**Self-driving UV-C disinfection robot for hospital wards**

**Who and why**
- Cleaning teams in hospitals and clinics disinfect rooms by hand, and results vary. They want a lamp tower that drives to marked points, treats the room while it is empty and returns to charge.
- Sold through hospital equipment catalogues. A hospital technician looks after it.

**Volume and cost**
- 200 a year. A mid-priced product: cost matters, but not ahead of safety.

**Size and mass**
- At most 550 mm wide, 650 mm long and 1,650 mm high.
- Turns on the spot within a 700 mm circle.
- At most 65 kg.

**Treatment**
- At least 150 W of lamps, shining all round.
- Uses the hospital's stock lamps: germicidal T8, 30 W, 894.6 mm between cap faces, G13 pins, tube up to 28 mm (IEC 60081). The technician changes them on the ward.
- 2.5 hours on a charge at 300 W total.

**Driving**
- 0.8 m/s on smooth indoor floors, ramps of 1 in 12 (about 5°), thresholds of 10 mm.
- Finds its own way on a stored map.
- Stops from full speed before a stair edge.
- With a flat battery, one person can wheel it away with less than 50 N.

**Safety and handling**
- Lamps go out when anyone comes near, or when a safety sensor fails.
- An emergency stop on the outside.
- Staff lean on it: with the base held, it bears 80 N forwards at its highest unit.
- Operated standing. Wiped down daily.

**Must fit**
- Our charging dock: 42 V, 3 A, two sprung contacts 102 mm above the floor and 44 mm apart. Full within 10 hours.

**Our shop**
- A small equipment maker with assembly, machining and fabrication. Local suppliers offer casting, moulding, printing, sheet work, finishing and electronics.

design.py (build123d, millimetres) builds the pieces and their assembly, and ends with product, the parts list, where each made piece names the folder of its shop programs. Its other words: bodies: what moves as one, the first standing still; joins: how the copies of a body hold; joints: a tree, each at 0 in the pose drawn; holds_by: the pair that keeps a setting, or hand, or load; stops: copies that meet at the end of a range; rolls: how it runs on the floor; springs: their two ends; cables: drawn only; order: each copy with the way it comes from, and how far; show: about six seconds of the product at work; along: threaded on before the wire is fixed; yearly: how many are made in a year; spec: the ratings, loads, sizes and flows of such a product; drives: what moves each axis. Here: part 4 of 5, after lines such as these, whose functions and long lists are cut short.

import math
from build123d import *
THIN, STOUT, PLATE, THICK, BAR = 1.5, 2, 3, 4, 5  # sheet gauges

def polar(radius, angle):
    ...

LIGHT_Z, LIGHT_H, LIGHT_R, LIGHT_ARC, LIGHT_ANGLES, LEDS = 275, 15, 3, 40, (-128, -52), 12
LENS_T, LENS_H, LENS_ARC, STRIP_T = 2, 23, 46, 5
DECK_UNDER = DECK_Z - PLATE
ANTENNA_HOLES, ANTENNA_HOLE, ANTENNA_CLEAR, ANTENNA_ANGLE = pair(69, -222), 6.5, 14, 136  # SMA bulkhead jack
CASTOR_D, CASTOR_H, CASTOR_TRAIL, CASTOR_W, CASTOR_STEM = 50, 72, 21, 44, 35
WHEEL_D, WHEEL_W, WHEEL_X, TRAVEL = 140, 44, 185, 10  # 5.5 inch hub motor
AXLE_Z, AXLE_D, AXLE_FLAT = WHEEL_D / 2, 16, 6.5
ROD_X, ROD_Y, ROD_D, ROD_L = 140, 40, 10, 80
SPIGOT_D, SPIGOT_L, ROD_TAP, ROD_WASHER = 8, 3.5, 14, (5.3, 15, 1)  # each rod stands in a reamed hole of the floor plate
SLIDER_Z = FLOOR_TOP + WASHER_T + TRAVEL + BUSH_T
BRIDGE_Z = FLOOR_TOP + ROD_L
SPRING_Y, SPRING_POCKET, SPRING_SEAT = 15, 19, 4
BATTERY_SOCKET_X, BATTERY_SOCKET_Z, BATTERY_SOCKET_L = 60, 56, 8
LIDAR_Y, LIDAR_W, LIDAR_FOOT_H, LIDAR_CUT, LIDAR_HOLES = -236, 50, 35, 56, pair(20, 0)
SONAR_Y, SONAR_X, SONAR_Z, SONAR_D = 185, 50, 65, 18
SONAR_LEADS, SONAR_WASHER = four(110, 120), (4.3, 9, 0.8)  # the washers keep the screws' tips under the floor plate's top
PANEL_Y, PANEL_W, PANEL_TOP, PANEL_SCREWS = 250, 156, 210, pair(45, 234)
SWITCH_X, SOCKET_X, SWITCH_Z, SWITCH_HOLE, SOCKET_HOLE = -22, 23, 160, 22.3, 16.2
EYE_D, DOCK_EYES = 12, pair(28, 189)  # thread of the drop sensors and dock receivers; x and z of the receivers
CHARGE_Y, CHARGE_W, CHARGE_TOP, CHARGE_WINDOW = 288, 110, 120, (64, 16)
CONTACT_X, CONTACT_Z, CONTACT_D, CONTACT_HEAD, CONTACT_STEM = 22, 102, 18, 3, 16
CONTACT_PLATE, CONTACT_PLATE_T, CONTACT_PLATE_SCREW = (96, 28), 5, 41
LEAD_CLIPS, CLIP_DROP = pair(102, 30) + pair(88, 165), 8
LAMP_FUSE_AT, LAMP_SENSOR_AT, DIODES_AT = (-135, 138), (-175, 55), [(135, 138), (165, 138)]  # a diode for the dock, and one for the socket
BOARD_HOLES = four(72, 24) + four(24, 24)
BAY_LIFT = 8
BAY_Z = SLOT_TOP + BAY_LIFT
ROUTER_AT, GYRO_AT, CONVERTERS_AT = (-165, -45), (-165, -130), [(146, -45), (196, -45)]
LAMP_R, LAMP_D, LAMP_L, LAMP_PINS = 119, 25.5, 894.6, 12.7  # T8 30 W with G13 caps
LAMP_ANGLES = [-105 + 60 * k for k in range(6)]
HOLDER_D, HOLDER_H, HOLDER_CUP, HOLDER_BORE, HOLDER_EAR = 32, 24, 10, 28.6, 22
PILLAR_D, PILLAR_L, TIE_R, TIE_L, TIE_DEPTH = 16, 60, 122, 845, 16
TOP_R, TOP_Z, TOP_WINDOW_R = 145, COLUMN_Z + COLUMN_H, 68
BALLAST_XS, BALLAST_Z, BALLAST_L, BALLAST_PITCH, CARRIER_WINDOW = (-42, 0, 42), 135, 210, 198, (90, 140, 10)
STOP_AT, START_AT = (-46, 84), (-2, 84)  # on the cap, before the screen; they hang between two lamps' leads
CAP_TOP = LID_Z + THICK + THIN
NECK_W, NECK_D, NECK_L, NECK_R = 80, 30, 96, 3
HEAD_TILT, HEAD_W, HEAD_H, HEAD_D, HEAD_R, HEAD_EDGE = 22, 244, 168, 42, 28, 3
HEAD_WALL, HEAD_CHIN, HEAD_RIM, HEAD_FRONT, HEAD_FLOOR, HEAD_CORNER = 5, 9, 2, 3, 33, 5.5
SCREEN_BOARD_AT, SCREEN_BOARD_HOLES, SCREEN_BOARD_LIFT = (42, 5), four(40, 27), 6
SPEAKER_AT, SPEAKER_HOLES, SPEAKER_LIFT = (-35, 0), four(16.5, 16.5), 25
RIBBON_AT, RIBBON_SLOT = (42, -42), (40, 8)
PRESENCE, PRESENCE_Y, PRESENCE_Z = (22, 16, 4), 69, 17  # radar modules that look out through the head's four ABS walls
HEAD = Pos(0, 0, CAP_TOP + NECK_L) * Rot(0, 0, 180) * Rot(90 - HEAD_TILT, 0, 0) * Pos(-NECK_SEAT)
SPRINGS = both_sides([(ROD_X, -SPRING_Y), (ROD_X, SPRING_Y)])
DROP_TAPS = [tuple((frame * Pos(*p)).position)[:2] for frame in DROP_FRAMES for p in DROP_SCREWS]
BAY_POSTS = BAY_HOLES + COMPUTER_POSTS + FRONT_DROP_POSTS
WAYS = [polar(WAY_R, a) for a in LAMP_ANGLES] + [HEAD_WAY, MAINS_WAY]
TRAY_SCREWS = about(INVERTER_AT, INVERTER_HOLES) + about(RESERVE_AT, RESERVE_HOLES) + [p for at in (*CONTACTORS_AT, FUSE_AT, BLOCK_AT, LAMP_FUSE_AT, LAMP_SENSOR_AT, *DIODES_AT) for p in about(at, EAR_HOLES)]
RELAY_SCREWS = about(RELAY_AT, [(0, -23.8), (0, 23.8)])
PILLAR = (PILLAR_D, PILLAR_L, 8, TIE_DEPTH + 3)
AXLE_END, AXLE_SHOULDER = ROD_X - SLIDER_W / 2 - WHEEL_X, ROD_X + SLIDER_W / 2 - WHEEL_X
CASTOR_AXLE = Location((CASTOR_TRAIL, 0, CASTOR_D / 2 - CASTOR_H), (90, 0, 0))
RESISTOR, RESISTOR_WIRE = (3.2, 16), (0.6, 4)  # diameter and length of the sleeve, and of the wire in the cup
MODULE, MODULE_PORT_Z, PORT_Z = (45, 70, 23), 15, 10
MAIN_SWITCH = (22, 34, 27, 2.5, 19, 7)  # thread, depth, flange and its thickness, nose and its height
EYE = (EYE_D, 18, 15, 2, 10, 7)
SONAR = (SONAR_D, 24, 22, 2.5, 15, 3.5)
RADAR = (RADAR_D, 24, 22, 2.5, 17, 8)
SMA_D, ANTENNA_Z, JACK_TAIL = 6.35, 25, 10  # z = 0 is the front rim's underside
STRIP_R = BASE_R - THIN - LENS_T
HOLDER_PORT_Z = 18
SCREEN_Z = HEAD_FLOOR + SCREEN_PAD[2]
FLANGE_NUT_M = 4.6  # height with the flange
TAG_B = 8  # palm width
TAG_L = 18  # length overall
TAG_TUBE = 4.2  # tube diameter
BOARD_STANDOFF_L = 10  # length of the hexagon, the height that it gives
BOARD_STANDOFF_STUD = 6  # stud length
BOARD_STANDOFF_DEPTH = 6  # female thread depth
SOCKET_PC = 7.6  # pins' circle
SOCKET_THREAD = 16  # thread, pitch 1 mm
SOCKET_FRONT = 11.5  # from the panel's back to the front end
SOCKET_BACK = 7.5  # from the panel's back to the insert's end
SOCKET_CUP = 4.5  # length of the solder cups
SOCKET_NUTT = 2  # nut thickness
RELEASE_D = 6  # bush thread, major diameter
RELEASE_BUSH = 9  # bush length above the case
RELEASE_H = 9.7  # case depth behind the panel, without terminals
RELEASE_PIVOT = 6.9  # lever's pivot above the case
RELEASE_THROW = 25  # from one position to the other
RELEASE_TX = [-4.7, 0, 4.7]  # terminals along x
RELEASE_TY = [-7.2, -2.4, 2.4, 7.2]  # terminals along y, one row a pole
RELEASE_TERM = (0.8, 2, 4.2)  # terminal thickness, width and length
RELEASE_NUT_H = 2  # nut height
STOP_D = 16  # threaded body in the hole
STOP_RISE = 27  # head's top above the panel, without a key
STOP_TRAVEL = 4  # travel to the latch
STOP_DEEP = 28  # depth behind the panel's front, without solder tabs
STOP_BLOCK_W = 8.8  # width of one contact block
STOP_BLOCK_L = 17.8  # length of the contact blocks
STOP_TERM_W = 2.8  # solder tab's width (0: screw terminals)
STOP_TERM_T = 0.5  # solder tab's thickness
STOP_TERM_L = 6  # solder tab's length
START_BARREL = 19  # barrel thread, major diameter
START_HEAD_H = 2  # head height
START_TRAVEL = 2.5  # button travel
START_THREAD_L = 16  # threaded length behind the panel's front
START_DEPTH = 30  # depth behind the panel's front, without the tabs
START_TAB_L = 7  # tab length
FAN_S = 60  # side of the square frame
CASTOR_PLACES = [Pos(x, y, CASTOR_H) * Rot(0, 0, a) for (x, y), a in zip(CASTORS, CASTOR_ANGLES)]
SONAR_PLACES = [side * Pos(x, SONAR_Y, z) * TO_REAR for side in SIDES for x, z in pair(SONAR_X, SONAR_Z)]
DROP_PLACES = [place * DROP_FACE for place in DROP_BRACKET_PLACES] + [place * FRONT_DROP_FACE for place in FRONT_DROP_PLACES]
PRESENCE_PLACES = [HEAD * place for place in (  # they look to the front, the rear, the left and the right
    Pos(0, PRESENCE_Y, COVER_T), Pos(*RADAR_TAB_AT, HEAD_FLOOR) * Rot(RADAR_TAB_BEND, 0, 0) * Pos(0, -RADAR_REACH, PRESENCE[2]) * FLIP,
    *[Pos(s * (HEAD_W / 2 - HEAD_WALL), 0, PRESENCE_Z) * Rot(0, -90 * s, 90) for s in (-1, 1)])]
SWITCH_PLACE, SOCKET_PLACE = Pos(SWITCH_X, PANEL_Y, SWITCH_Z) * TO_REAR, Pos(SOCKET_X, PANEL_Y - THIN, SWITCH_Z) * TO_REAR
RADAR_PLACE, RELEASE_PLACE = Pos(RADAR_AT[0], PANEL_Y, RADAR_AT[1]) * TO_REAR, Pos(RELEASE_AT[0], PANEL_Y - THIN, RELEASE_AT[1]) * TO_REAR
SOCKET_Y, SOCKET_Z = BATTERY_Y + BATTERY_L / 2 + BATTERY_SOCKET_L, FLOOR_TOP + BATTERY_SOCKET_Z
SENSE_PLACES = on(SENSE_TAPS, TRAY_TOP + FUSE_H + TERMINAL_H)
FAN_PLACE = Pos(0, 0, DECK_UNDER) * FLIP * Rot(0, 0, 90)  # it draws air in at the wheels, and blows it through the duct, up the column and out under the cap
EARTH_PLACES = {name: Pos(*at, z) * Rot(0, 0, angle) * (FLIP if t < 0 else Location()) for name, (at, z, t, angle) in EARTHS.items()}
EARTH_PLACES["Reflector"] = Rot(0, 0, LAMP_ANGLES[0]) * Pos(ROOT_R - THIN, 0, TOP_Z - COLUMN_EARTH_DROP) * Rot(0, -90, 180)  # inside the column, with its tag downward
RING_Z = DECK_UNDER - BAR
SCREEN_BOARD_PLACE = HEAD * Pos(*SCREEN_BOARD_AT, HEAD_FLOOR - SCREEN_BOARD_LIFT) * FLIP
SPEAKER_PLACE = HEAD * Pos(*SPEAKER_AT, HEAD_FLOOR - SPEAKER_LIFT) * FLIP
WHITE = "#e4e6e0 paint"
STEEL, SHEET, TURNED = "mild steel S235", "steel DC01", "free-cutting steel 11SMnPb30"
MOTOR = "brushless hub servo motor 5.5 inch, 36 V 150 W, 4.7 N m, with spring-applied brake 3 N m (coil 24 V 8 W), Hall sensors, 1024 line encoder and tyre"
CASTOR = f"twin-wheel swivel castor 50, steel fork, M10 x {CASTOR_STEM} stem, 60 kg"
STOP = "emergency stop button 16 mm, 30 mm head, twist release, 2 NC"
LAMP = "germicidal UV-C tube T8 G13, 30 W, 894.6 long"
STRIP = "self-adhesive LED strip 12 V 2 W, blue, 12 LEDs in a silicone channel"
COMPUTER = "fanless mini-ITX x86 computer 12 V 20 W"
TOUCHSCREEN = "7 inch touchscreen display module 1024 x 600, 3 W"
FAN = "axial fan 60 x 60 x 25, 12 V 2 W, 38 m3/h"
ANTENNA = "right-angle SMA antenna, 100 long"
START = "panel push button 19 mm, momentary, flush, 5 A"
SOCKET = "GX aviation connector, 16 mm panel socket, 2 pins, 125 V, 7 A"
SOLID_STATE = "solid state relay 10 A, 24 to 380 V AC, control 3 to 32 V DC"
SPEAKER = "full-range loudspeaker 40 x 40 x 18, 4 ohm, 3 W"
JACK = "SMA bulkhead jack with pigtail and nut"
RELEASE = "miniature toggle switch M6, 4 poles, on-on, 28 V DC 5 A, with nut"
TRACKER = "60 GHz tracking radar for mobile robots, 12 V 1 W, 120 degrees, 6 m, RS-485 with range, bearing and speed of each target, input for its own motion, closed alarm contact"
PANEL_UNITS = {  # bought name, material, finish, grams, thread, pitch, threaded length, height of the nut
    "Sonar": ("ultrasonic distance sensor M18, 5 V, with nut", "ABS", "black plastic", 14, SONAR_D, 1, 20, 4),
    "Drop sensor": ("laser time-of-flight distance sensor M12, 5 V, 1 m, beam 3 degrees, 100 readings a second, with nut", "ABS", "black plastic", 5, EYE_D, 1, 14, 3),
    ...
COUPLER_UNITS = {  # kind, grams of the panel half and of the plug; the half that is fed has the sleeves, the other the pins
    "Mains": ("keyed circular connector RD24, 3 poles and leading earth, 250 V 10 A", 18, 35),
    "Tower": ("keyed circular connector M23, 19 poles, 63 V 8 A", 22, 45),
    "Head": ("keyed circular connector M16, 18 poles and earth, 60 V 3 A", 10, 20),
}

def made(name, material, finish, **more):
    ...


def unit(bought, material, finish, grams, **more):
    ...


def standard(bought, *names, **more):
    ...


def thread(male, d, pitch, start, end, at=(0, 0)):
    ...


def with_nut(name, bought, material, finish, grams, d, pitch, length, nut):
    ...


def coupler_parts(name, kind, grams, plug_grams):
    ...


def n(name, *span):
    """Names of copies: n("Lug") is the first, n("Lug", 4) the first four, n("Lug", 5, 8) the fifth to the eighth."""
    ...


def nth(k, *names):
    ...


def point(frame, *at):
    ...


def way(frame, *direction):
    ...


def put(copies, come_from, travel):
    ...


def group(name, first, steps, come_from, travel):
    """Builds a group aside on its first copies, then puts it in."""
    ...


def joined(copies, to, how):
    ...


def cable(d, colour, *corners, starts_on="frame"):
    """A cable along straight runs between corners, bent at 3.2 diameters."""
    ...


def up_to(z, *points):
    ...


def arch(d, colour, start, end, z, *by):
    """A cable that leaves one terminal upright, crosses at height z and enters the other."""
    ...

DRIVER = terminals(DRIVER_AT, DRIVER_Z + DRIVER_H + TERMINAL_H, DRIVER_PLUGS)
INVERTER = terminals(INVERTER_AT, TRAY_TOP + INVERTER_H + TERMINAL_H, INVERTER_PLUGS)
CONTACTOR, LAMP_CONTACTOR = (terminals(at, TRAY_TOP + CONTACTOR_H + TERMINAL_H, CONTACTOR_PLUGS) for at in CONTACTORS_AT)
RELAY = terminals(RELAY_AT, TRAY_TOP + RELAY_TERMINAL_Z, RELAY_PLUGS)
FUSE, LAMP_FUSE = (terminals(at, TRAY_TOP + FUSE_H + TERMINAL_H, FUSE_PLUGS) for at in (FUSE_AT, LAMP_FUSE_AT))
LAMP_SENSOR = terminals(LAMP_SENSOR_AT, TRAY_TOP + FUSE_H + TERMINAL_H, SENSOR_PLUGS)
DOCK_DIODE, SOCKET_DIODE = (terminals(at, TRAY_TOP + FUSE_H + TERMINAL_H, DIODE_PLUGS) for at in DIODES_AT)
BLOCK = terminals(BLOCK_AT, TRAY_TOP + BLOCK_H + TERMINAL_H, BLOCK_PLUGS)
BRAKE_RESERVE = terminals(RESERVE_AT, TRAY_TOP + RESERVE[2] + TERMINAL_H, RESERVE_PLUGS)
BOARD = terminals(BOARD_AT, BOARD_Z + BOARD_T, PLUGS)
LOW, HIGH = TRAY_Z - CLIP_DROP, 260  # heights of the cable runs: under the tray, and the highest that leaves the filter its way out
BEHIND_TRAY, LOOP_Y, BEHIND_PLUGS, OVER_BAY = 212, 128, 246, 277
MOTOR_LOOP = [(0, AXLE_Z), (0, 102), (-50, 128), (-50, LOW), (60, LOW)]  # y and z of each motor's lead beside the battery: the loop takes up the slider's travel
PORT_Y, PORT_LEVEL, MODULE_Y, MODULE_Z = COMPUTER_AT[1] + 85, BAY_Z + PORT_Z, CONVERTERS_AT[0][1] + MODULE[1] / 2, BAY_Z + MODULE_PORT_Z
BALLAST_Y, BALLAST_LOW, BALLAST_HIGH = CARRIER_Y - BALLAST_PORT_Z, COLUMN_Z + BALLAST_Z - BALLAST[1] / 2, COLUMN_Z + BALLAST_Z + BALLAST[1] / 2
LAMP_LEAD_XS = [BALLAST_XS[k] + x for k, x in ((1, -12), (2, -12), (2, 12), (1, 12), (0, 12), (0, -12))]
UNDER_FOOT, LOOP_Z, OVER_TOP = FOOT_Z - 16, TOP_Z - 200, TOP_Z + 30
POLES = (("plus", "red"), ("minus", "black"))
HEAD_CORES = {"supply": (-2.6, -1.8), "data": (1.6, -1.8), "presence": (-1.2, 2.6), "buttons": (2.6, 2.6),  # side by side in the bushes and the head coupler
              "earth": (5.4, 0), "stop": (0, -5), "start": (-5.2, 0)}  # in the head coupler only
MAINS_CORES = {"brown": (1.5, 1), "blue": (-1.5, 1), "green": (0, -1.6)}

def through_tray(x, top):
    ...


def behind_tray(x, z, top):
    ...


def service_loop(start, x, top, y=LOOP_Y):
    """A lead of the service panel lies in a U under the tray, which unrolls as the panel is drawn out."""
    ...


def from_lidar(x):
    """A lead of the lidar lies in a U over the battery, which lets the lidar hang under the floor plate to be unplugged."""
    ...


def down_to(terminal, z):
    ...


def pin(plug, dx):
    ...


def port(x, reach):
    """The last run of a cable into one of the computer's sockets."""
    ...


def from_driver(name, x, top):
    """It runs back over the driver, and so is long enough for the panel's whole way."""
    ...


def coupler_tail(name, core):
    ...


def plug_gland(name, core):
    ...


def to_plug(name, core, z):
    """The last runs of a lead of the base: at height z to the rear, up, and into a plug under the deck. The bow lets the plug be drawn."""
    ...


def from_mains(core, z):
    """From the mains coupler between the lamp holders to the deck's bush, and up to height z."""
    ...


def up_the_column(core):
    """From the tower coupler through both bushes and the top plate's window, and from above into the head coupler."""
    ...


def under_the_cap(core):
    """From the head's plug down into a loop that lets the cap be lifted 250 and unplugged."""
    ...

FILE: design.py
def up_the_neck(core):
    return [*under_the_cap(core), (*HEAD_CORES[core], LOOP_Z), (*HEAD_CORES[core], CAP_TOP + NECK_L + 8)]


def tag(name, z, reach=10):
    """The last run of an earth lead: from height z, into the barrel of its tag."""
    end = TAG_L - TAG_B / 2
    bend = point(EARTH_PLACES[name], end + reach, 0, TAG_TUBE / 2)
    return [*up_to(z, bend), bend, point(EARTH_PLACES[name], end, 0, TAG_TUBE / 2)]


def earth_cables():
    """Two leads at most are crimped in one tag."""
    window, column, top = (-45, -26), (-20, -45), (-25, -25)
    return [cable(2.5, "green", *corners) for corners in (
        [INVERTER["earth"], *up_to(250, INVERTER["earth"]), *tag("Tray", 250)],
        [INVERTER["earth"], *up_to(266, INVERTER["earth"]), *tag("Slot ceiling", 266, 50)],
        [*tag("Tray", 228)[::-1], *tag("Floor plate", 228)],
        [*tag("Floor plate", 200)[::-1], (-186, 176, 200), *up_to(270, (-186, 176), (-130, 200)), *tag("Rear rim", 270)],  # its slack lets the rear shell be laid aside
        [INVERTER["earth"], *up_to(265, INVERTER["earth"]), *to_plug("Mains", "green", 265)],
        [*from_mains("green", 345), *tag("Deck", 345)],
        [*tag("Deck", 350)[::-1], (*window, 350), (*window, 400), *tag("Foot plate", 400)],
        [*tag("Foot plate", 420)[::-1], (*column, 700), *tag("Reflector", LOOP_Z)],
        [*tag("Reflector", TOP_Z - 70)[::-1], (*top, TOP_Z - 70), (*top, TOP_Z + 24), *tag("Top plate", TOP_Z + 24)],
        [*tag("Top plate", OVER_TOP)[::-1], (-20, 30, OVER_TOP), *down_to(coupler_tail("Head", "earth"), OVER_TOP)],
        [*under_the_cap("earth"), *tag("Lid plate", LOOP_Z)],
    )]


def power_cables():
    switch_y = PANEL_Y - MAIN_SWITCH[1]
    return [
        *[cable(4, colour, (x, SOCKET_Y, SOCKET_Z), *behind_tray(x, SOCKET_Z, z), *down_to(end, z))
          for colour, x, z, end in (("red", -BATTERY_SOCKET_X - 4, 248, FUSE["in"]), ("black", 4 - BATTERY_SOCKET_X, 242, BLOCK["minus", 0]))],
        cable(4, "red", *service_loop((SWITCH_X, switch_y, SWITCH_Z + 4), -48, 230), *down_to(FUSE["out"], 230)),
        cable(4, "red", *service_loop((SWITCH_X, switch_y, SWITCH_Z - 4), -52, 236), *down_to(BLOCK["plus", 0], 236)),
        arch(4, "red", BLOCK["plus", 1], CONTACTOR["in"], 254),
        cable(4, "red", *from_driver("plus", -8, HIGH), *down_to(CONTACTOR["out"], HIGH)),
        cable(4, "black", *from_driver("minus", 2, 224), *down_to(BLOCK["minus", 1], 224)),
        arch(3.5, "red", BLOCK["plus", 2], LAMP_CONTACTOR["in"], HIGH, (-100, 114)),
        arch(3.5, "red", LAMP_CONTACTOR["out"], INVERTER["plus"], 252),
        arch(3.5, "black", BLOCK["minus", 2], INVERTER["minus"], 256),
        *[cable(2.5, colour, BLOCK[pole, 3 + k], *up_to(MODULE_Z, BLOCK[pole, 3 + k], (BLOCK[pole, 3 + k][0], 110 - 10 * k), (x + dx, 40)), (x + dx, MODULE_Y, MODULE_Z))
          for k, (x, _) in enumerate(CONVERTERS_AT) for (pole, colour), dx in zip(POLES, (8, 14))],
        *[cable(6, "black", (s * (WHEEL_X + AXLE_END), 0, AXLE_Z), *[(first[0], y, z) for y, z in MOTOR_LOOP], *up_to(LOW, (second[0], 100), (second[0], 236)),
                (DRIVER[side][0], 236, SOCKET_Z + 3), *down_to(DRIVER[side], SOCKET_Z + 3), starts_on=f"{side} slider")
          for s, side, first, second in zip((-1, 1), ("right", "left"), LEAD_CLIPS[:2], LEAD_CLIPS[2:])],
    ]


def release_cables():
    """Six cores join the switch to the brake coils and the driver's brake outputs, two to the reserve, and two to the coil circuit of the drives' contactor."""
    coils, feed, lock = (point(RELEASE_PLACE, RELEASE_TX[i], RELEASE_TY[k], -RELEASE_H - RELEASE_TERM[2]) for i, k in ((1, 3), (2, 2), (0, 0)))
    return [
        cable(3.5, "grey", coils, *up_to(coils[2], (coils[0], 222), (DRIVER["brakes"][0], 222)), *down_to(DRIVER["brakes"], coils[2])),
        cable(2.5, "grey", feed, (feed[0], 229, feed[2]), *service_loop((14, 219, feed[2]), 31, 256, LOOP_Y + 6), (BRAKE_RESERVE["out"][0] - 20, 170, 256), *down_to(BRAKE_RESERVE["out"], 256)),
        cable(2, "yellow", *service_loop(lock, -16, 220, LOOP_Y + 6), *down_to(BOARD["release"], 220)),
        *[arch(2, colour, BLOCK[pole, 4], BRAKE_RESERVE[pole], 267, (100, 120 + 4 * k)) for k, (pole, colour) in enumerate(POLES)],
    ]


def charging_cables():
    """Each inlet has a diode of its own; they meet behind the diodes. Each sense lead begins at its resistor."""
    stem_y, leads = CHARGE_Y + CONTACT_PLATE_T - CONTACT_STEM, []
    for k, ((pole, colour), s) in enumerate(zip(POLES, (-1, 1))):
        cup, x, z = point(SOCKET_PLACE, s * SOCKET_PC / 2, 0, -SOCKET_BACK - SOCKET_CUP), s * CONTACT_X, 226 + 3 * k
        leads += [
            cable(2.5, colour, (x, stem_y, CONTACT_Z), (x, 230, CONTACT_Z), *service_loop((x, 230, 134), s * 38, z, 152), (DOCK_DIODE["in", pole][0], 195, z), *down_to(DOCK_DIODE["in", pole], z)),
            cable(2.5, colour, *service_loop(cup, 48 - 5 * k, z + 6, LOOP_Y + 6 * k), *down_to(SOCKET_DIODE["in", pole], z + 6)),
            arch(2.5, colour, SOCKET_DIODE["out", pole], DOCK_DIODE["out", pole], z),
            cable(2.5, colour, (BATTERY_SOCKET_X + 5 * s, SOCKET_Y, SOCKET_Z), *behind_tray(BATTERY_SOCKET_X + 5 * s, SOCKET_Z, z + 12), (DOCK_DIODE["out", pole][0] + 4, 180, z + 12), *down_to(DOCK_DIODE["out", pole], z + 12)),
        ]
    return leads + [arch(1.6, "orange", point(place, 0, 0, RESISTOR[1]), pin("charge", 3 * k - 3), 244 + 2 * k) for k, place in enumerate(SENSE_PLACES)]


def lamp_cables():
    """Above the deck they have FEP insulation, which bears stray UV-C."""
    entry = LAMP_R - HOLDER_D / 2
    return [
        arch(2.5, "brown", INVERTER["live"], LAMP_FUSE["in"], 257, (LAMP_FUSE_AT[0], 100)),
        arch(2.5, "brown", LAMP_FUSE["out"], LAMP_SENSOR["in"], 224),
        arch(2.5, "brown", LAMP_SENSOR["out"], RELAY["in"], 245),
        cable(2.5, "brown", RELAY["out"], *up_to(256, RELAY["out"]), *to_plug("Mains", "brown", 256)),
        cable(2.5, "blue", INVERTER["neutral"], *up_to(249, INVERTER["neutral"]), *to_plug("Mains", "blue", 249)),
        *[cable(2.5, colour, *from_mains(colour, UNDER_FOOT), *down_to((BALLAST_XS[0] + dx, BALLAST_Y + dy - 4, BALLAST_LOW), UNDER_FOOT)) for colour, (dx, dy) in MAINS_CORES.items()],
        *[arch(4, "white", (a + 3, BALLAST_Y - 5, BALLAST_HIGH), (b - 3, BALLAST_Y - 5, BALLAST_HIGH), BALLAST_HIGH + 25) for a, b in zip(BALLAST_XS, BALLAST_XS[1:])],
        *[cable(3, "white", (x, BALLAST_Y, BALLAST_LOW), *up_to(UNDER_FOOT, (x, BALLAST_Y), hole), *up_to(DECK_UNDER - HOLDER_PORT_Z, hole, polar(entry, a))) for x, hole, a in zip(LAMP_LEAD_XS, WAYS, LAMP_ANGLES)],
        *[cable(3, "white", (x, BALLAST_Y, BALLAST_HIGH), (x, BALLAST_Y, TOP_Z - 200), (*polar(55, a), TOP_Z - 40), *up_to(TOP_Z + PLATE + HOLDER_PORT_Z, polar(55, a), polar(entry, a))) for x, a in zip(LAMP_LEAD_XS, LAMP_ANGLES)],
    ]


def signal_cables():
    (first, _), (second, _), (router, router_y), (jack_x, jack_y) = *CONVERTERS_AT, ROUTER_AT, ANTENNA_HOLES[0]
    return [
        cable(3, "black", (first - 14, MODULE_Y, MODULE_Z), (first - 14, 8, MODULE_Z), *port(55, 38)),
        cable(3, "black", (first - 8, MODULE_Y, MODULE_Z), (first - 8, 16, MODULE_Z), (router + 20, 16, MODULE_Z), (router + 20, MODULE_Y, MODULE_Z)),
        cable(3, "black", (second - 14, MODULE_Y, MODULE_Z), (second - 14, 26, MODULE_Z), *down_to(BOARD["supply"], MODULE_Z)),
        cable(3, "black", (second - 8, MODULE_Y, MODULE_Z), (second - 8, 60, MODULE_Z), *to_plug("Tower", "supply", MODULE_Z)),
        cable(4, "blue", *port(-11, 50)[::-1], *to_plug("Tower", "data", PORT_LEVEL)),
        cable(2.5, "black", (first - 2, MODULE_Y, MODULE_Z), (first - 2, 50, MODULE_Z), *through_tray(-36, MODULE_Z)[::-1], *from_lidar(6)[::-1]),
        cable(3, "grey", *port(33, 30)[::-1], *down_to(BOARD["computer"], PORT_LEVEL)),
        cable(4, "blue", (router, MODULE_Y, MODULE_Z), (router, 30, MODULE_Z), *port(-33, 60)),
        cable(3, "grey", (GYRO_AT[0] + 16, GYRO_AT[1] + 10, BAY_Z + 9), (-127, GYRO_AT[1] + 10, BAY_Z + 9), (-127, -5, BAY_Z + 9), *port(-55, 25)),
        cable(2, "black", (router, router_y - MODULE[1] / 2, MODULE_Z), (router, -100, MODULE_Z), (router + 30, -150, LIGHT_Z), (jack_x, jack_y, LIGHT_Z + 5), (jack_x, jack_y, RING_Z - JACK_TAIL)),
        cable(5, "black", *from_lidar(0), *through_tray(-45, PORT_LEVEL), *port(11, 70)),
        cable(3, "grey", *from_driver("data", 9, 240), *down_to(BOARD["driver"], 240)),
        arch(3, "grey", CONTACTOR["coil"], BOARD["contactor"], 251),
        arch(3, "grey", LAMP_CONTACTOR["coil"], BOARD["inverter"], 257, (-120, 170)),
        arch(2.5, "grey", LAMP_SENSOR["signal"], BOARD["lamp current"], 250),
        arch(2, "red", RELAY["plus"], pin("relay", -1.25), 246),
        arch(2, "black", RELAY["minus"], pin("relay", 1.25), 249),
        *[cable(d, colour, *down_to(BOARD[plug], z)[::-1], *to_plug("Tower", core, z))
          for d, colour, plug, core, z in ((4, "yellow", "buttons", "buttons", 252), (2, "red", "fan", "fan", 250), (3, "grey", "presence 1", "presence", 243))],
        *[cable(2.5, "black", *up_to(LIGHT_Z, polar(STRIP_R - STRIP_T, a), polar(230, a), (s * 190, 26)), (s * 150, 26, HIGH - 6), *down_to(BOARD[f"light {k}"], HIGH - 6)) for k, s, a in ((1, -1, -148), (2, 1, -32))],
    ]


def tower_cables():
    """These stay with the tower, and end in its coupler."""
    fan, fan_end = point(FAN_PLACE, 0, -FAN_S / 2 - 12, 1), coupler_tail("Tower", "fan")
    return [
        *[cable(d, colour, *up_the_column(core)) for d, colour, core in ((3, "black", "supply"), (4, "blue", "data"), (3, "grey", "presence"), (3.5, "yellow", "buttons"))],
        cable(2, "red", fan, (fan_end[0], 0, fan[2]), (fan_end[0], 0, fan_end[2]), fan_end),
    ]


def sensor_cables():
    """The rear drop sensors share the sonars' bushes in the floor plate; the leads of the front pair run over the computer bay."""
    leads = []
    for k, (sonar, drop, hole) in enumerate(zip(SONAR_PLACES, DROP_PLACES, (SONAR_LEADS[k] for k in (2, 3, 1, 0))), 1):
        end, (x, y), z = point(sonar, 0, 0, -SONAR[1]), hole, 216 + 4 * k
        leads.append(cable(3, "black", end, *up_to(SONAR_Z, (end[0], y), hole), *up_to(LOW, hole, (0.75 * x, 0.9 * y)), *through_tray(36 + 6 * k, z), *down_to(BOARD[f"sonar {k}"], z)))
        out, beside = point(drop, 0, 0, -EYE[1] - 8), (x, 1.025 * y)
        if y > 0:
            run = [(*beside, out[2]), *up_to(LOW, beside, (0.75 * x, 0.95 * y)), *through_tray(6 + 6 * k, z - 2)]
        else:
            run = up_to(OVER_BAY, (96, -120), (96, -80)) if x > 0 else up_to(OVER_BAY, (-96, -120), (-96, -60), (130, -60))
        leads.append(cable(2.5, "grey", point(drop, 0, 0, -EYE[1]), out, *run, *down_to(BOARD[f"drop {k}"], run[-1][2])))
    for k, ((x, z), s) in enumerate(zip(DOCK_EYES, (-1, 1)), 1):
        leads.append(cable(2, "grey", (x, PANEL_Y - EYE[1], z), (x, 222, z), *service_loop((s * 34, 222, LOW), s * 72, 250 + 3 * k, LOOP_Y + 6), (95, 120, 250 + 3 * k), *down_to(BOARD[f"dock {k}"], 250 + 3 * k)))
    end, out = (point(RADAR_PLACE, 0, 0, -RADAR[1] - reach) for reach in (0, 10))
    return leads + [cable(3, "grey", end, out, *service_loop((14, out[1], LOW), -28, 245, LOOP_Y + 6), *down_to(BOARD["presence 2"], 245))]


def button_cables():
    """Four cores to the stop button and two to the start button; they hang in a loop under the cap, and come off with it."""
    stop = point(Pos(*STOP_AT, CAP_TOP), STOP_BLOCK_W / 2, 0.8 * STOP_TERM_W - (STOP_BLOCK_L + STOP_TERM_T) / 2, -STOP_DEEP - STOP_TERM_L / 2)
    start = point(Pos(*START_AT, CAP_TOP), 0, -1.4, -START_DEPTH - START_TAB_L / 2)
    return [
        cable(3, "yellow", *under_the_cap("stop"), (-16, 50, LOOP_Z), *up_to(stop[2], (-16, 50), (stop[0], 64)), stop),
        cable(2, "grey", *down_to(plug_gland("Head", "start"), LOOP_Z + 20)[::-1], (start[0], 52, LOOP_Z + 20), (start[0], 52, start[2]), start),
    ]


def head_cables():
    """The radars hang in a chain on one lead of five cores: rear, one side, front, other side."""
    (front, rear), bend = PRESENCE_PLACES[:2], 10
    to_rear = lambda y: [point(rear, PRESENCE[0] / 2 + reach, y, PRESENCE[2] / 2) for reach in (bend, 0)]
    to_side = lambda s, y: [point(HEAD, s * (HEAD_W / 2 - HEAD_WALL - PRESENCE[2] - reach), y, PRESENCE_Z) for reach in (bend, 0)]
    return [
        *[cable(d, colour, *up_the_neck(core), *[point(SCREEN_BOARD_PLACE, x, y, 6) for y in (46, 31)]) for d, colour, core, x in ((3, "black", "supply", -18), (4, "blue", "data", -22))],
        cable(3, "grey", *up_the_neck("presence"), point(HEAD, -20, -56, 22), *to_rear(2)),
        cable(3, "grey", *to_rear(-2)[::-1], point(HEAD, -64, -38, 12), point(HEAD, -103, -30, PRESENCE_Z), *to_side(-1, -4)),
        *[cable(3, "grey", *[point(front, s * x, 0, PRESENCE[2] + reach) for x, reach in ((4, 0), (4, bend), (90, bend))], *to_side(s, 4)) for s in (-1, 1)],
        *[cable(1.4, colour, *[point(SPEAKER_PLACE, *p, -9.3) for p in ((x, -17.5), (x, x - 27), (26, x - 27))], point(SCREEN_BOARD_PLACE, -34, 4 + x, 5), point(SCREEN_BOARD_PLACE, -13, 4 + x, 5)) for x, colour in ((-3, "red"), (3, "black"))],
        cable(1, "orange", point(HEAD, *RIBBON_AT, SCREEN_Z), point(HEAD, *RIBBON_AT, HEAD_FLOOR - 12), point(SCREEN_BOARD_PLACE, 0, 31, 6)),
    ]


UP, DOWN, REAR, FRONT = [0, 0, 1], [0, 0, -1], [0, 1, 0], [0, -1, 0]
BACK, FACE, CHIN = way(HEAD, 0, 0, -1), way(HEAD, 0, 0, 1), way(HEAD, 0, -1, 0)
DRIVES = ((1, "left", 1), (2, "right", -1))
CASTOR_NAMES = ["front right", "front left", "rear right", "rear left"]
FOOT_BUSH = f"Cable bush-{len(WAYS) + 1}"
AXLE_PARTS, MOTOR_PARTS = ("Motor stator", "Motor brake"), ("Motor rotor", "Motor brake lining", "Motor magnets", "Motor bearings", "Tyre")


def drive_steps(k, side):
    """The slider goes on its rods, under its springs and its bridge."""
    lower, upper = (lambda name: n(name, 2 * k - 1, 2 * k)), (lambda name: n(name, 2 * k + 3, 2 * k + 4))
    return [
        *group(f"{side} slider", nth(k, "Slider"), [put(lower("Slider bush"), DOWN, 70), put(upper("Slider bush"), UP, 20)], UP, 180),
        put(lower("Spring"), UP, 80),
        *group(f"{side} bridge", nth(k, "Bridge"), [put(upper("Stop washer"), DOWN, 100)], UP, 100),
    ]


def motor_steps(k):
    """The motor comes from below, and is changed that way."""
    return [put(nth(k, *AXLE_PARTS, *MOTOR_PARTS), DOWN, 150), put(nth(k, "Axle plate"), DOWN, 80), put(n("Axle screw", 4 * k - 3, 4 * k), DOWN, 80)]


def earth_stud(name):
    return put(nth(list(EARTH_PLACES).index(name) + 1, "Earth stud"), way(EARTH_PLACES[name], 0, 0, -1), 20)


def earth_lead(name):
    return [put(nth(list(EARTH_PLACES).index(name) + 1, piece), way(EARTH_PLACES[name], 0, 0, 1), 20) for piece in ("Earth tag", "Earth nut")]


def earthed(name):
    return [earth_stud(name), *earth_lead(name)]


def drop_steps(k, bracket, come_from, travel):
    place = DROP_PLACES[k - 1]
    return group(f"drop sensor {k}", bracket, [put(nth(k, "Drop sensor"), way(place, 0, 0, 1), 40), put(nth(k, "Drop sensor nut"), way(place, 0, 0, -1), 30)], come_from, travel)


def rolled(distance):
    return {"roll": distance, **{f"{name} castor": -round(math.degrees(2 * distance / CASTOR_D)) for name in CASTOR_NAMES}}


def light_steps(k, angle):
    inward = [*polar(-1, angle), 0]
    return [put(nth(k, "Light lens"), inward, 60), put(nth(k, "Light strip", "Light strip LEDs"), inward, 60)]


product = {
    "name": "UV-C disinfection robot",
    "yearly": 200,
    "pieces": {
        **made("Floor plate", STEEL, "dark grey paint"), **made("Castor riser", "aluminium 6061-T6", "aluminium"), **made("Slider", "aluminium 6061-T6", "aluminium"), **made("Axle plate", STEEL, "zinc steel"), **made("Bridge", STEEL, "zinc steel"),
        **made("Spring", "spring steel", "blackened steel"), **made("Battery strap", STEEL, "zinc steel"), **made("Battery stop", STEEL, "zinc steel"), **made("Lidar bracket", SHEET, "black paint"), **made("Sonar bracket", STEEL, "black paint"),
        **made("Service panel", SHEET, "black paint"), **made("Charge bracket", STEEL, WHITE), **made("Contact plate", "acetal (POM)", "black plastic"), **made("Charge contact", "brass C360", "nickel"),
        **made("Tray post", TURNED, "zinc steel"), **made("Tray", "aluminium 5052-H32", "aluminium"), **made("Control board", "FR4", "green plastic"),
        **made("Rear shell", SHEET, WHITE), **made("Front shell", SHEET, WHITE), **made("Light band", SHEET, WHITE), **made("Side plate", SHEET, WHITE),
        **made("Slot floor", SHEET, WHITE), **made("Slot ceiling", SHEET, WHITE), **made("Front rim", STEEL, WHITE), **made("Rear rim", STEEL, WHITE), **made("Lug", STEEL, WHITE),
        **made("Light lens", "acrylic", "clear"), **made("Deck", STEEL, WHITE), **made("Deck post", TURNED, "zinc steel"), **made("Collar", SHEET, WHITE),
        **made("Pillar", TURNED, "zinc steel", threads=[thread(False, 8, 1.25, 0, PILLAR[3]), thread(False, 8, 1.25, PILLAR_L, PILLAR_L - PILLAR[3])]),
        **made("Foot plate", STEEL, WHITE), **made("Ballast carrier", STEEL, "zinc steel"), **made("Reflector", "aluminium 5052-H32", WHITE), **made("Top plate", STEEL, WHITE),
        **made("Cap post", TURNED, "zinc steel"), **made("Lid plate", STEEL, "zinc steel"), **made("Cap", "aluminium 5052-H32", WHITE),
        **made("Neck", STEEL, WHITE), **made("Neck plug", STEEL, WHITE), **made("Neck plate", STEEL, WHITE),
        **made("Head shell", "ABS", WHITE), **made("Screen carrier", SHEET, "black paint"), **made("Head cover", "ABS", WHITE),
        **made("Drop sensor bracket", SHEET, "black paint"), **made("Duct", SHEET, "zinc steel"), **made("Front drop bracket", SHEET, "black paint"), **made("Coupler bracket", STEEL, "zinc steel"),
        "Castor stem": unit(CASTOR, "steel", "chrome", 70, threads=[thread(True, 10, 1.5, 0, CASTOR_STEM)]),
        "Castor fork": unit(CASTOR, "steel", "chrome", 100),
        "Castor hub": unit(CASTOR, "PA6", "light grey plastic", 30),
        "Castor tyres": unit(CASTOR, "rubber", "#3c3c3a rubber", 34),
        "Motor stator": unit(MOTOR, "steel", "steel", 1050),
        "Motor rotor": unit(MOTOR, "aluminium", "black paint", 620),
        "Motor brake": unit(MOTOR, "steel", "zinc steel", 160),
        "Motor brake lining": unit(MOTOR, "phenolic", "dark grey plastic", 6),
        "Motor magnets": unit(MOTOR, "neodymium", "nickel", 190),
        "Motor bearings": unit(MOTOR, "bearing steel", "ground steel", 60),
        "Tyre": unit(MOTOR, "rubber", "black rubber", 290),
        "Slider bush": unit("flanged sintered bush 10 x 16 x 16, flange 22 x 3", "sintered bronze SINT-A50, oil-soaked", "bronze, brass-coloured", 16.5),
        "Guide rod": unit("hardened and ground linear shaft 10 f8 x 80, one end stepped to 8 g6 x 3.5, tapped M5 at both ends", "bearing steel", "ground steel", 46,
                          threads=[thread(False, 5, 0.8, -SPIGOT_L, ROD_TAP - SPIGOT_L), thread(False, 5, 0.8, ROD_L, ROD_L - ROD_TAP)]),
        "Rod washer": unit("large or penny washer ISO7093 M5, 15 x 1, zinc steel", "mild steel", "zinc steel", 1.2),
        "Stop washer": unit("self-adhesive rubber washer 10.5 x 24 x 3", "rubber", "black rubber", 1.4),
        "Tray trim": unit("rubber edge trim for a 5 mm panel, 320 long", "rubber", "black rubber", 4, flexible=True),
        "Foot trim": unit("rubber edge trim for a 3 mm panel, 310 long", "rubber", "black rubber", 3, flexible=True),
        "Grommet": unit("rubber grommet for a 10 mm hole, 10 x 7, 1.5 mm panel", "rubber", "black rubber", 0.7, flexible=True),
        "Lead clip": unit("self-adhesive nylon clip for a 6 mm cable", "PA6", "black plastic", 1),
        "Earth tag": unit("bare ring terminal 2.5 mm2, M4", "copper, tinned", "tin", 1.2),
        "Driver nut": unit("serrated flange nut M4, class 8, zinc plated", "steel, class 8", "zinc steel", 1.5, threads=[thread(False, 4, 0.7, 0, FLANGE_NUT_M)]),
        "Foam pad": unit("self-adhesive foam tape 15 x 6, 120 long, pressed to 4", "foam", "black foam", 1.5),
        "Battery": unit("lithium-ion battery pack 37 V 27 Ah, 10S, with protection board, thermistor, and a separate charging port behind a blade fuse holder", "lithium cells", "#2a4f9c plastic", 8000),
        "Charge fuse": unit("mini blade fuse 58 V 5 A", "PA6", "#c8a070 plastic", 0.5),
        "Brake reserve": unit("NiMH standby pack 24 V 0.8 Ah with 2 A fuse, thermistor and charger for 30 to 48 V", "ABS", "dark grey plastic", 300),

        "Brake release switch": unit(RELEASE, "phenolic", "black plastic", 7, threads=[thread(True, RELEASE_D, 0.75, 0, RELEASE_BUSH)]),
        "Brake release toggle": unit(RELEASE, "brass", "blackened steel", 0.8),
        "Brake release nut": unit(RELEASE, "brass", "blackened steel", 0.4, threads=[thread(False, RELEASE_D, 0.75, 0, RELEASE_NUT_H)]),
        "Motor driver": unit("twin brushless servo driver 24 to 48 V, 2 x 15 A, RS-485, with two 24 V brake outputs", "aluminium", "black paint", 430),
        "Inverter": unit("sine inverter 36 V DC to 220 V AC, 300 W, isolated, with overload and earth-leakage trip", "aluminium", "aluminium", 700),
        "Contactor": unit("DC contactor 48 V 50 A, coil 12 V 3 W", "PA6", "black plastic", 130),
        "Lamp relay base": unit(SOLID_STATE, "aluminium", "aluminium", 20.5),
        "Lamp relay body": unit(SOLID_STATE, "white plastic, potted", "white plastic", 75),
        "Lamp relay terminals": unit(SOLID_STATE, "brass, nickel plated", "nickel", 7.6),
        "Lamp relay indicator": unit(SOLID_STATE, "clear red plastic", "red plastic", 0.01),
        "Charge socket": unit(SOCKET, "zinc alloy, nickel plated", "nickel", 9.6, threads=[thread(True, SOCKET_THREAD, 1, 0, SOCKET_FRONT)]),
        "Charge socket insert": unit(SOCKET, "phenolic", "black plastic", 1.2),
        "Charge socket pins": unit(SOCKET, "brass, silver plated", "brass", 0.91),
        "Charge socket nut": unit(SOCKET, "brass, nickel plated", "nickel", 1.4, threads=[thread(False, SOCKET_THREAD, 1, 2, 2 + SOCKET_NUTT)]),
        "Start button body": unit(START, "stainless steel 304", "stainless steel", 21.6, threads=[thread(True, START_BARREL, 1, 0, -START_THREAD_L)]),
        "Start button": unit(START, "stainless steel 304", "stainless steel", 3.6),
        "Start button nut": unit(START, "nickel brass", "nickel", 4.2, threads=[thread(False, START_BARREL, 1, -2, -5)]),
        "Fuse holder": unit("fuse holder with fuse 58 V 30 A", "PA6", "black plastic", 35),
        "Lamp fuse holder": unit("fuse holder with fuse 250 V T2 A", "PA6", "black plastic", 30),
        "Lamp current sensor": unit("AC current sensor 2 A, isolated, 5 V supply, 0 to 5 V output", "PA6", "black plastic", 30),
        "Charge diode": unit("blocking diode module 60 V 10 A with 5 A fuse, through minus and a solder tap on each plus", "PA6", "black plastic", 40),
        "Sense resistor": unit("flameproof metal film resistor 47k 0.6 W, 1 per cent, in heat-shrink sleeve", "ceramic", "orange plastic", 0.3),
        "Terminal block": unit("fused distribution terminal block 2 x 5, 58 V 60 A, with blade fuses 20, 10, 3 and 3 A", "PA6", "grey plastic", 90),
        "Converter": unit("DC-DC converter 36 V to 12 V, 6 A", "aluminium", "aluminium", 120),
        "Computer": unit(COMPUTER, "FR4", "green plastic", 230),
        "Computer heat sink": unit(COMPUTER, "aluminium", "black paint", 150),
        "Router": unit("4G and Wi-Fi router 12 V 4 W", "steel", "dark grey paint", 140),
        "Gyro": unit("gyro module, USB 5 V", "aluminium", "red paint", 25),
        "Lidar": unit("2D lidar 905 nm, 270 degrees, 20 m, 12 V 4 W", "PC", "black plastic", 130, threads=[thread(False, 3, 0.5, 0, 6, at) for at in LIDAR_HOLES]),
        **{name: piece for unit_name, sizes in PANEL_UNITS.items() for name, piece in with_nut(unit_name, *sizes).items()},
        **{name: piece for unit_name, sizes in COUPLER_UNITS.items() for name, piece in coupler_parts(unit_name, *sizes).items()},
        "Presence sensor": unit(f"{TRACKER}, flat module with adhesive pad", "FR4", "blue plastic", 3),
        "Stop button body": unit(STOP, "PA6", "black plastic", 5, threads=[thread(True, STOP_D, 1, -9.5, -0.5)]),
        "Stop button head": unit(STOP, "PA6", "#a3141e plastic", 6),
        "Stop button nut": unit(STOP, "PA6", "grey plastic", 1.5, threads=[thread(False, STOP_D, 1, -5.9, -2)]),
        "Stop button contacts": unit(STOP, "PA6", "grey plastic", 5),
        "Antenna jack": unit(JACK, "brass", "gold", 4, threads=[thread(True, SMA_D, 0.706, 0, 14)]),
        "Antenna jack nut": unit(JACK, "brass", "gold", 0.5, threads=[thread(False, SMA_D, 0.706, 0, 2)]),
        "Antenna elbow": unit(ANTENNA, "brass", "gold", 6, threads=[thread(False, SMA_D, 0.706, 8, 14)]),
        "Antenna whip": unit(ANTENNA, "TPE", "black plastic", 6),
        "Light strip": unit(STRIP, "silicone", "#1560ff plastic", 20),
        "Light strip LEDs": unit(STRIP, "epoxy", "#c8f0ff plastic", 3),
        "Cable bush": unit("nylon snap bush for a 14 mm hole, 3 mm panel", "PA6", "black plastic", 0.5, flexible=True),
        **{name: unit("nylon snap bush for a 14 mm hole, 4 mm panel", "PA6", "black plastic", 0.6, flexible=True) for name in ("Floor bush", "Lid bush")},
        "Lamp bush": unit("silicone lip grommet for a 32 mm hole and tubes of 25 to 28, 3 mm panel", "silicone", "white rubber", 1.2, flexible=True),
        "Duct seal": unit("self-adhesive silicone foam tape 5 x 3, 570 long", "foam", "grey foam", 2.5),
        "Fan filter": unit("guard of a snap-on dust filter for a 60 mm fan", "PP", "black plastic", 6),
        "Filter mat": unit("washable filter foam 45 ppi, 60 across, 4 thick", "foam", "black foam", 0.4),
        "Filter cover": unit("cover of a snap-on dust filter for a 60 mm fan", "PP", "black plastic", 5, flexible=True),
        "Fan frame": unit(FAN, "PBT-GF30", "black plastic", 38),
        "Fan rotor": unit(FAN, "PBT-GF30", "dark grey plastic", 26),
        "Fan leads": unit(FAN, "copper wire in pvc", "red plastic", 0.17),
        "Ballast": unit("electronic ballast 220 V, 2 x 30 W T8", "steel", "white paint", 190),
        "UV lamp": unit(LAMP, "glass", "clear", 120),
        "UV lamp caps": unit(LAMP, "aluminium", "aluminium", 12),
        "Lamp holder": unit("push-on lamp holder G13, 250 V 2 A, with flange, for caps up to 28", "PBT-GF30", "white plastic", 15),
        "Screen pad": unit("self-adhesive foam tape 10 x 1.5, 150 long, pressed to 1", "foam", "black foam", 0.5),
        "Touchscreen frame": unit(TOUCHSCREEN, "PC", "black plastic", 110),
        "Touchscreen panel": unit(TOUCHSCREEN, "glass", "#1c6fc8 plastic", 80),
        "Screen board": unit("quad-core screen computer board 12 V 5 W", "FR4", "green plastic", 55),
        "Speaker frame": unit(SPEAKER, "zinc steel", "zinc steel", 27),
        "Speaker magnet": unit(SPEAKER, "hard ferrite", "black ferrite", 16),
        "Speaker cone": unit(SPEAKER, "paper", "black paper", 0.8, flexible=True),
        "Speaker terminals": unit(SPEAKER, "tinned brass on fibre board", "tin", 0.38),
        "Board standoff": unit("male-female hexagon standoff M3 x 10 + 6, 5.5 across flats, brass", "brass", "brass", 2.2, threads=[thread(True, 3, 0.5, -0.75, -BOARD_STANDOFF_STUD), thread(False, 3, 0.5, BOARD_STANDOFF_L, BOARD_STANDOFF_L - BOARD_STANDOFF_DEPTH)]),
        **standard("ISO7380 M3x6", "Lidar screw", "Board screw", "Bay screw", "Computer screw", "Holder screw", "Head screw", "Front drop screw", "Coupler bracket screw"),
        **standard("ISO7380 M4x6", "Sonar screw", "Drop sensor screw", "Strap screw", "Lidar bracket screw", "Panel screw", "Charge bracket screw"),
        **standard("ISO7380 M4x8", "Tray screw", "Carrier screw", "Ballast screw", "Cover screw", finish="stainless steel"),
        **standard("ISO7380 M4x10", "Contact plate screw"), **standard("ISO7380 M4x35", "Fan screw"),
        **standard("ISO7380 M5x10", "Deck screw", "Lug screw", finish="stainless steel"),
        **standard("ISO7380 M5x12", "Rod screw", "Tray post screw", "Cap screw", "Neck screw", finish="stainless steel"),
        **standard("ISO7380 M5x16", "Chin screw", finish="stainless steel"),
        **standard("ISO4762 M4x8", "Bridge screw"), **standard("ISO4762 M5x8", "Cover pin"), **standard("ISO4762 M5x16", "Axle screw"), **standard("ISO4762 M6x16", "Deck post screw"), **standard("ISO4762 M8x16", "Pillar screw"),
        **standard("ISO10511 M4", "Earth nut"), **standard("ISO7040 M5", "Contact nut"), **standard("ISO7040 M8", "Tie nut"), **standard("ISO7040 M10", "Castor nut"), **standard("STUD M4x12", "Earth stud", "Driver stud"),
        **standard("ISO7089 M4", "Sonar washer"), **standard("ISO7089 M5", "Contact washer"), **standard("ISO7089 M8", "Tie washer"), **standard("ISO7089 M10", "Castor washer"),
        **standard(f"ROD M8x{TIE_L}", "Tie rod"), **standard("CLINCH M4", "Charge clinch nut", "Ballast clinch nut", "Carrier clinch nut", "Fan clinch nut"),
        **standard(f"STANDOFF M3x{BAY_LIFT}", "Bay standoff"), **standard(f"STANDOFF M3x{SCREEN_BOARD_LIFT}", "Screen board standoff"), **standard(f"STANDOFF M3x{SPEAKER_LIFT}", "Speaker standoff"),
        **standard("INSERT M4x8", "Cover insert"), **standard("INSERT M3x5", "Screen insert"),
    },
    "bodies": {
        "frame": ["Floor plate-1"],
        **{f"{side} slider": nth(k, "Slider", "Axle plate", *AXLE_PARTS) + n("Slider bush", 2 * k - 1, 2 * k) + n("Slider bush", 2 * k + 3, 2 * k + 4) + n("Axle screw", 4 * k - 3, 4 * k) for k, side, _ in DRIVES},
        **{f"{side} wheel": nth(k, *MOTOR_PARTS) for k, side, _ in DRIVES},
        **{f"{name} fork": nth(k, "Castor fork") for k, name in enumerate(CASTOR_NAMES, 1)},
        **{f"{name} castor wheel": nth(k, "Castor hub", "Castor tyres") for k, name in enumerate(CASTOR_NAMES, 1)},
        "stop button": ["Stop button head-1"],
        "start button": ["Start button-1"],
        "release toggle": ["Brake release toggle-1"],
        "fan rotor": ["Fan rotor-1"],
    },
    "joins": [
        *[join for k, _, _ in DRIVES for join in joined(n("Slider bush", 2 * k - 1, 2 * k) + n("Slider bush", 2 * k + 3, 2 * k + 4), f"Slider-{k}", "press")],  # sold oversize, s7 in H7
        *[join for side in n("Side plate", 2) for join in joined(nth(1, "Front shell", "Light band", "Slot floor", "Slot ceiling", "Front rim"), side, "weld")],  # TIG, ground flush outside
        *joined(["Rear rim-1", *n("Lug", 2)], "Rear shell-1", "weld"),  # TIG stitches
        *joined(["Slot floor-1", *n("Lug", 3, 4)], "Front shell-1", "weld"),
        *[[f"Lug-{4 + k}", f"Side plate-{k}", "weld"] for k in (1, 2)],
        *joined(["Slot ceiling-1", "Front rim-1"], "Light band-1", "weld"),
        *joined(n("Lug", 7, 10), "Collar-1", "weld"),
        *joined(["Neck plug-1", "Neck plate-1"], "Neck-1", "weld"),
        *[[f"Reflector-{k}", f"Reflector-{k % 6 + 1}", "weld"] for k in range(1, 7)],  # TIG stitches along each rib's edge
        ["Charge socket insert-1", "Charge socket-1", "press"],  # as it is sold
        *joined(n("Light lens", 2), "Light band-1", "glue"),  # foam tape
        *[nth(k, "Light strip", "Light lens") + ["glue"] for k in (1, 2)],
        ["Foam pad-1", "Battery stop-1", "glue"],
        ["Foam pad-2", "Service panel-1", "glue"],
        *joined(n("Screen pad", 2), "Screen carrier-1", "glue"),
        *joined(n("Stop washer", 4), "Floor plate-1", "glue"),
        *[join for k, _, _ in DRIVES for join in joined(n("Stop washer", 2 * k + 3, 2 * k + 4), f"Bridge-{k}", "glue")],
        *joined(n("Lead clip", len(LEAD_CLIPS)), "Tray-1", "glue"),
        ["Duct-1", "Deck-1", "glue"],  # a bead of silicone, which also keeps liquid out
        ["Duct seal-1", "Foot plate-1", "glue"],
        ["Presence sensor-1", "Head cover-1", "glue"],
        ["Presence sensor-2", "Screen carrier-1", "glue"],
        *joined(n("Presence sensor", 3, 4), "Head shell-1", "glue"),
        ["Charge fuse-1", "Battery-1", "press"],  # its blades are pushed into the holder's spring contacts
        *[[f"Sense resistor-{k}", f"Charge diode-{diode}", "solder"] for k, diode in enumerate((1, 2, 1), 1)],
        ["Filter cover-1", "Fan filter-1", "snap"],
        *joined(n("Cable bush", len(WAYS)), "Deck-1", "snap"),
        [FOOT_BUSH, "Foot plate-1", "snap"],
        ["Lid bush-1", "Lid plate-1", "snap"],
        *joined(n("Floor bush", 4), "Floor plate-1", "snap"),
        # Self-clinching nuts, studs and standoffs are pressed in until the sheet flows into their grooves.
        *[[f"Earth stud-{k}", f"{name}-1", "press"] for k, name in enumerate(EARTH_PLACES, 1)],
        *joined(n("Driver stud", 4) + n("Charge clinch nut", 3, 4), "Service panel-1", "press"),
        *joined(n("Charge clinch nut", 2), "Charge bracket-1", "press"),
        *joined(n("Ballast clinch nut", 6), "Ballast carrier-1", "press"),
        *joined(n("Carrier clinch nut", 2), "Foot plate-1", "press"),
        *joined(n("Fan clinch nut", 4), "Deck-1", "press"),
        *joined(n("Bay standoff", len(BAY_POSTS)), "Slot ceiling-1", "press"),
        *joined(n("Screen board standoff", 4) + n("Speaker standoff", 4), "Screen carrier-1", "press"),
        *joined(n("Cover insert", 4) + n("Screen insert", 4), "Head shell-1", "press"),  # knurled, and melted in
    ],
    "joints": [
        *[{"name": f"{side} suspension", "type": "slide", "on": "frame", "moves": f"{side} slider", "at": [s * ROD_X, 0, SLIDER_Z], "axis": UP, "range": [-TRAVEL, TRAVEL]} for _, side, s in DRIVES],
        *[{"name": f"{side} wheel", "type": "hinge", "on": f"{side} slider", "moves": f"{side} wheel", "at": [s * WHEEL_X, 0, AXLE_Z], "axis": [1, 0, 0]} for _, side, s in DRIVES],
        *[{"name": f"{name} swivel", "type": "hinge", "on": "frame", "moves": f"{name} fork", "at": list(place.position), "axis": UP} for name, place in zip(CASTOR_NAMES, CASTOR_PLACES)],
        *[{"name": f"{name} castor", "type": "hinge", "on": f"{name} fork", "moves": f"{name} castor wheel", "at": list((place * CASTOR_AXLE).position), "axis": way(place, 0, 1, 0)} for name, place in zip(CASTOR_NAMES, CASTOR_PLACES)],
        {"name": "stop", "type": "slide", "on": "frame", "moves": "stop button", "at": [*STOP_AT, CAP_TOP + STOP_RISE], "axis": DOWN, "range": [0, STOP_TRAVEL]},  # it latches down and is freed by a twist
        {"name": "start", "type": "slide", "on": "frame", "moves": "start button", "at": [*START_AT, CAP_TOP + START_HEAD_H], "axis": DOWN, "range": [0, START_TRAVEL]},
        {"name": "brake release", "type": "hinge", "on": "frame", "moves": "release toggle", "at": point(RELEASE_PLACE, 0, 0, RELEASE_PIVOT), "axis": way(RELEASE_PLACE, 0, 1, 0), "range": [0, RELEASE_THROW],
         "holds_by": ["Brake release toggle-1", "Brake release switch-1"]},  # it snaps over centre
        {"name": "fan", "type": "hinge", "on": "frame", "moves": "fan rotor", "at": [0, 0, DECK_UNDER], "axis": UP},
    ],
    "stops": [{"joint": f"{side} suspension", "at": at, "between": nth(2 * k + row, "Slider bush", "Stop washer")} for k, side, _ in DRIVES for at, row in ((-TRAVEL, 0), (TRAVEL, 4))],
    "springs": [{"copy": f"Spring-{k}", "from": ["frame", [x, y, BRIDGE_Z]], "to": [f"{'left' if x > 0 else 'right'} slider", [x, y, SLIDER_Z + SPRING_SEAT]]} for k, (x, y) in enumerate(SPRINGS, 1)],
    "drives": [{"joint": f"{side} wheel", "by": nth(k, "Motor stator", "Motor rotor"), "rated": 4.7, "peak": 12, "speed": 655, "brake": True} for k, side, _ in DRIVES],
    "rolls": {"along": FRONT, "wheels": [[f"{side} wheel", f"Tyre-{k}"] for k, side, _ in DRIVES]},
    # Rails
    #   37 V, 30 A: battery, fuse, main switch, fused terminal block; 4 mm2 leads.
    #   42 V, 3 A: the dock contacts and the socket, each through its own fuse and blocking diode, to the pack's charging port; so neither is live from the pack or from the other.
    #     A 5 A fuse at the port guards these leads from the pack. Each sense lead has 47k at its source, and passes 0.9 mA into a short.
    #   37 V, 2 x 10 A peak: 20 A fuse, first contactor, motor driver; one cable to each hub motor carries its phases, brake coil, Hall sensors and encoder.
    #   24 V, 0.7 A: both brake coils, through the brake release, from the driver or from the reserve; that is kept full from the second converter's 3 A fuse.
    #   37 V, 6 A: 10 A fuse, second contactor, inverter.
    #   220 V, 1 A: inverter, 2 A fuse, current sensor, lamp relay, mains coupler, three ballasts in a chain; a twin lead to each end of each lamp.
    #   Earth: from the inverter to the ballasts and to nine studs, one of them in the welded column, by way of the mains and head couplers; collar, cap and neck are screwed to those plates on masked faces.
    #   12 V, 3 A: first converter (3 A fuse) to computer, router and lidar; the computer feeds the gyro through its data cable.
    #   12 V, 2.8 A: second converter (3 A fuse) to the screen's board (screen, speaker) and the control board (two contactor coils, lamp relay, light strips, fan, five radars).
    #   5 V, 0.2 A: the control board's regulator to four sonars, four drop sensors, two dock receivers and the current sensor, each on a plug of its own.
    # One closed contact of the stop button feeds the first contactor's coil, the other the second contactor's coil and the lamp relay's input; the start button resets.
    # The driver takes its speeds from the control board over RS-485, and holds the brakes off from its own supply: stop button, main switch, fuse or flat pack let them close.
    # When a drop sensor reads too far or has no echo, twice running, the board has the driver brake and drops the first contactor. That takes 0.1 s, and 0.2 s would do.
    # To wheel it by hand, the brake release is thrown. Three poles lay the coils on the reserve, which frees them for an hour whatever the pack, fuses and switches do;
    # the fourth opens the first contactor's coil, so it can't drive until the release is set back. It then rolls with about 20 N.
    # The board sends the robot's speed and turn rate to the radars over RS-485. A wall's echo has just the speed that its bearing then asks, and is dropped; any other is someone who moves.
    # Someone who lies still is found by their breath, which needs the robot at rest: it stands 10 s before the lamps strike, and they burn only while it stands.
    # When a radar opens its alarm loop or falls silent, or the lidar sees someone, both the lamp relay and the second contactor open. Lamp current while the relay is off drops the contactor and is reported.
    # The robot backs along the dock's infrared beacon. The board measures both inlets and the pack: it knows when the contacts meet, and doesn't drive with the charger plugged in.
    # On the dock the computer, screen, router, lidar and radars sleep, and the rest takes about 0.1 A.
    # The tower coupler carries the head's supply (2 poles), data (4) and radars (5), the fan (2) and both buttons (6); unplugged, it opens the stop loop.
    # The head coupler carries the same without the fan, and earth; when the cap is unplugged, it opens the stop loop too.
    "cables": power_cables() + release_cables() + charging_cables() + lamp_cables() + earth_cables() + signal_cables() + tower_cables() + sensor_cables() + head_cables() + button_cables(),
    # Screws in metal get a medium threadlocker. Motors, lidar, sonars and rear drop sensors are changed from below, with the base on blocks, and the lamps from the side, with the cap unplugged.
    # The lidar is plugged in from above, before the shell goes on. To change it, its bracket is taken out; it is lowered, and turned a quarter, so that its leads pass the notch at its side.
    # Behind the rear shell lie the fuses, the filter mat, the tower's two plugs and, with the service panel drawn out, the battery.
    # For computer, board, fan and front drop sensors these plugs are drawn, and the tower is lifted off with no lead on it.
    "order": [
        {"put": n("Floor plate")}, *earthed("Floor plate"), put(n("Floor bush", 4), UP, 20),
        *[step for k in range(1, 5) for step in group(f"castor {k}", nth(k, "Castor stem", "Castor fork", "Castor hub", "Castor tyres"), [put(nth(k, "Castor riser"), UP, 40)], DOWN, 40)],
        put(n("Castor washer", 4), UP, 30), put(n("Castor nut", 4), UP, 30),
        put(n("Guide rod", 4), UP, 30), put(n("Rod washer", 4), DOWN, 80), put(n("Rod screw", 4), DOWN, 80), put(n("Stop washer", 4), UP, 100),
        *[step for k, side, _ in DRIVES for step in drive_steps(k, side)],
        put(n("Rod screw", 5, 8), UP, 30), put(n("Bridge screw", 4), UP, 110),
        *[step for k, out, back in ((1, REAR, FRONT), (2, FRONT, REAR)) for step in
          group(f"sonars {k}", nth(k, "Sonar bracket"), [put(n("Sonar", 2 * k - 1, 2 * k), out, 60), put(n("Sonar nut", 2 * k - 1, 2 * k), back, 40)], DOWN, 80)],
        put(n("Sonar washer", 4), DOWN, 80), put(n("Sonar screw", 4), DOWN, 80),
        *[step for k in (1, 2) for step in drop_steps(k, nth(k, "Drop sensor bracket"), DOWN, 80)],
        put(n("Drop sensor screw", len(DROP_TAPS)), DOWN, 80),
        put(n("Battery strap", 2), UP, 100), *group("battery stop", n("Battery stop"), [put(n("Foam pad"), REAR, 10)], UP, 100), put(n("Strap screw", 6), UP, 110),
        put(n("Tray post", 4), UP, 160), put(n("Tray post screw", 4), DOWN, 80),
        *group("tray", n("Tray"), [*earthed("Tray"), put(n("Tray trim"), UP, 20), put(n("Lead clip", len(LEAD_CLIPS)), DOWN, 20),
                                   put(nth(1, "Inverter", "Fuse holder", "Terminal block", "Lamp fuse holder", "Lamp current sensor", "Brake reserve") + n("Contactor", 2) + n("Charge diode", 2), UP, 30),
                                   put(nth(1, "Lamp relay base", "Lamp relay body", "Lamp relay terminals", "Lamp relay indicator"), UP, 70), put(n("Tray screw", len(TRAY_SCREWS + RELAY_SCREWS)), UP, 70),
                                   put(n("Board standoff", len(BOARD_HOLES)), UP, 70), put(n("Sense resistor", 3), UP, 40)], UP, 80),
        put(n("Tray post screw", 5, 8), UP, 80), put(n("Control board"), UP, 60), put(n("Board screw", len(BOARD_HOLES)), UP, 60),
        put(n("Battery"), REAR, 480), put(n("Charge fuse"), REAR, 160),
        *group("service panel", n("Service panel"), [
            put(n("Driver stud", 4), DOWN, 20), put(n("Charge clinch nut", 3, 4), FRONT, 20), put(nth(2, "Foam pad"), FRONT, 10), put(n("Grommet", 2), REAR, 20),
            put(n("Main switch"), REAR, 50), put(n("Main switch nut"), FRONT, 50), put(nth(1, "Charge socket", "Charge socket insert", "Charge socket pins"), FRONT, 50), put(n("Charge socket nut"), REAR, 50),
            put(n("Dock receiver", 2), REAR, 50), put(n("Dock receiver nut", 2), FRONT, 50),
            put(n("Low presence sensor"), REAR, 50), put(n("Low presence sensor nut"), FRONT, 50),
            {"put": nth(1, "Brake release switch", "Brake release toggle"), "path": [[0, -10, 0], [1.5, 0, 0], [0, -50, 0]]}, put(n("Brake release nut"), REAR, 50),
            {"put": n("Motor driver"), "path": [[0, 0, 12], [-180, 0, 0]]}, put(n("Driver nut", 4), UP, 130),
            *group("charging contacts", n("Charge bracket"), [
                put(n("Charge clinch nut", 2), FRONT, 50),
                *group("contact plate", n("Contact plate"), [put(n("Charge contact", 2), REAR, 30), put(n("Contact washer", 2), FRONT, 30), put(n("Contact nut", 2), FRONT, 30)], REAR, 30),
                put(n("Contact plate screw", 2), REAR, 30)], REAR, 60),
            put(n("Charge bracket screw", 2), REAR, 60)], REAR, 180),
        put(n("Panel screw", 2), UP, 130),
        *group("lidar", n("Lidar bracket"), [put(n("Lidar"), UP, 30), put(n("Lidar screw", 2), DOWN, 90)], DOWN, 240), put(n("Lidar bracket screw", 2), DOWN, 80),
        *group("shell", n("Front shell"), [
            put(nth(1, "Side plate"), [-1, 0, 0], 20), put(nth(2, "Side plate"), [1, 0, 0], 20), put(n("Light band"), FRONT, 20),
            put(n("Lug", 3, 6), DOWN, 30), put(n("Slot floor"), UP, 130),
            *group("ceiling", n("Slot ceiling"), [put(n("Bay standoff", len(BAY_POSTS)), DOWN, 20), earth_stud("Slot ceiling")], UP, 90),
            put(n("Front rim"), UP, 20), *earth_lead("Slot ceiling"),
            *[step for k, angle in enumerate(LIGHT_ANGLES, 1) for step in light_steps(k, angle)],
            {"put": n("Antenna jack"), "path": [[0, 0, -25], [0, 100, 0], [0, 0, 60]]}, put(n("Antenna jack nut"), UP, 20)], UP, 200),
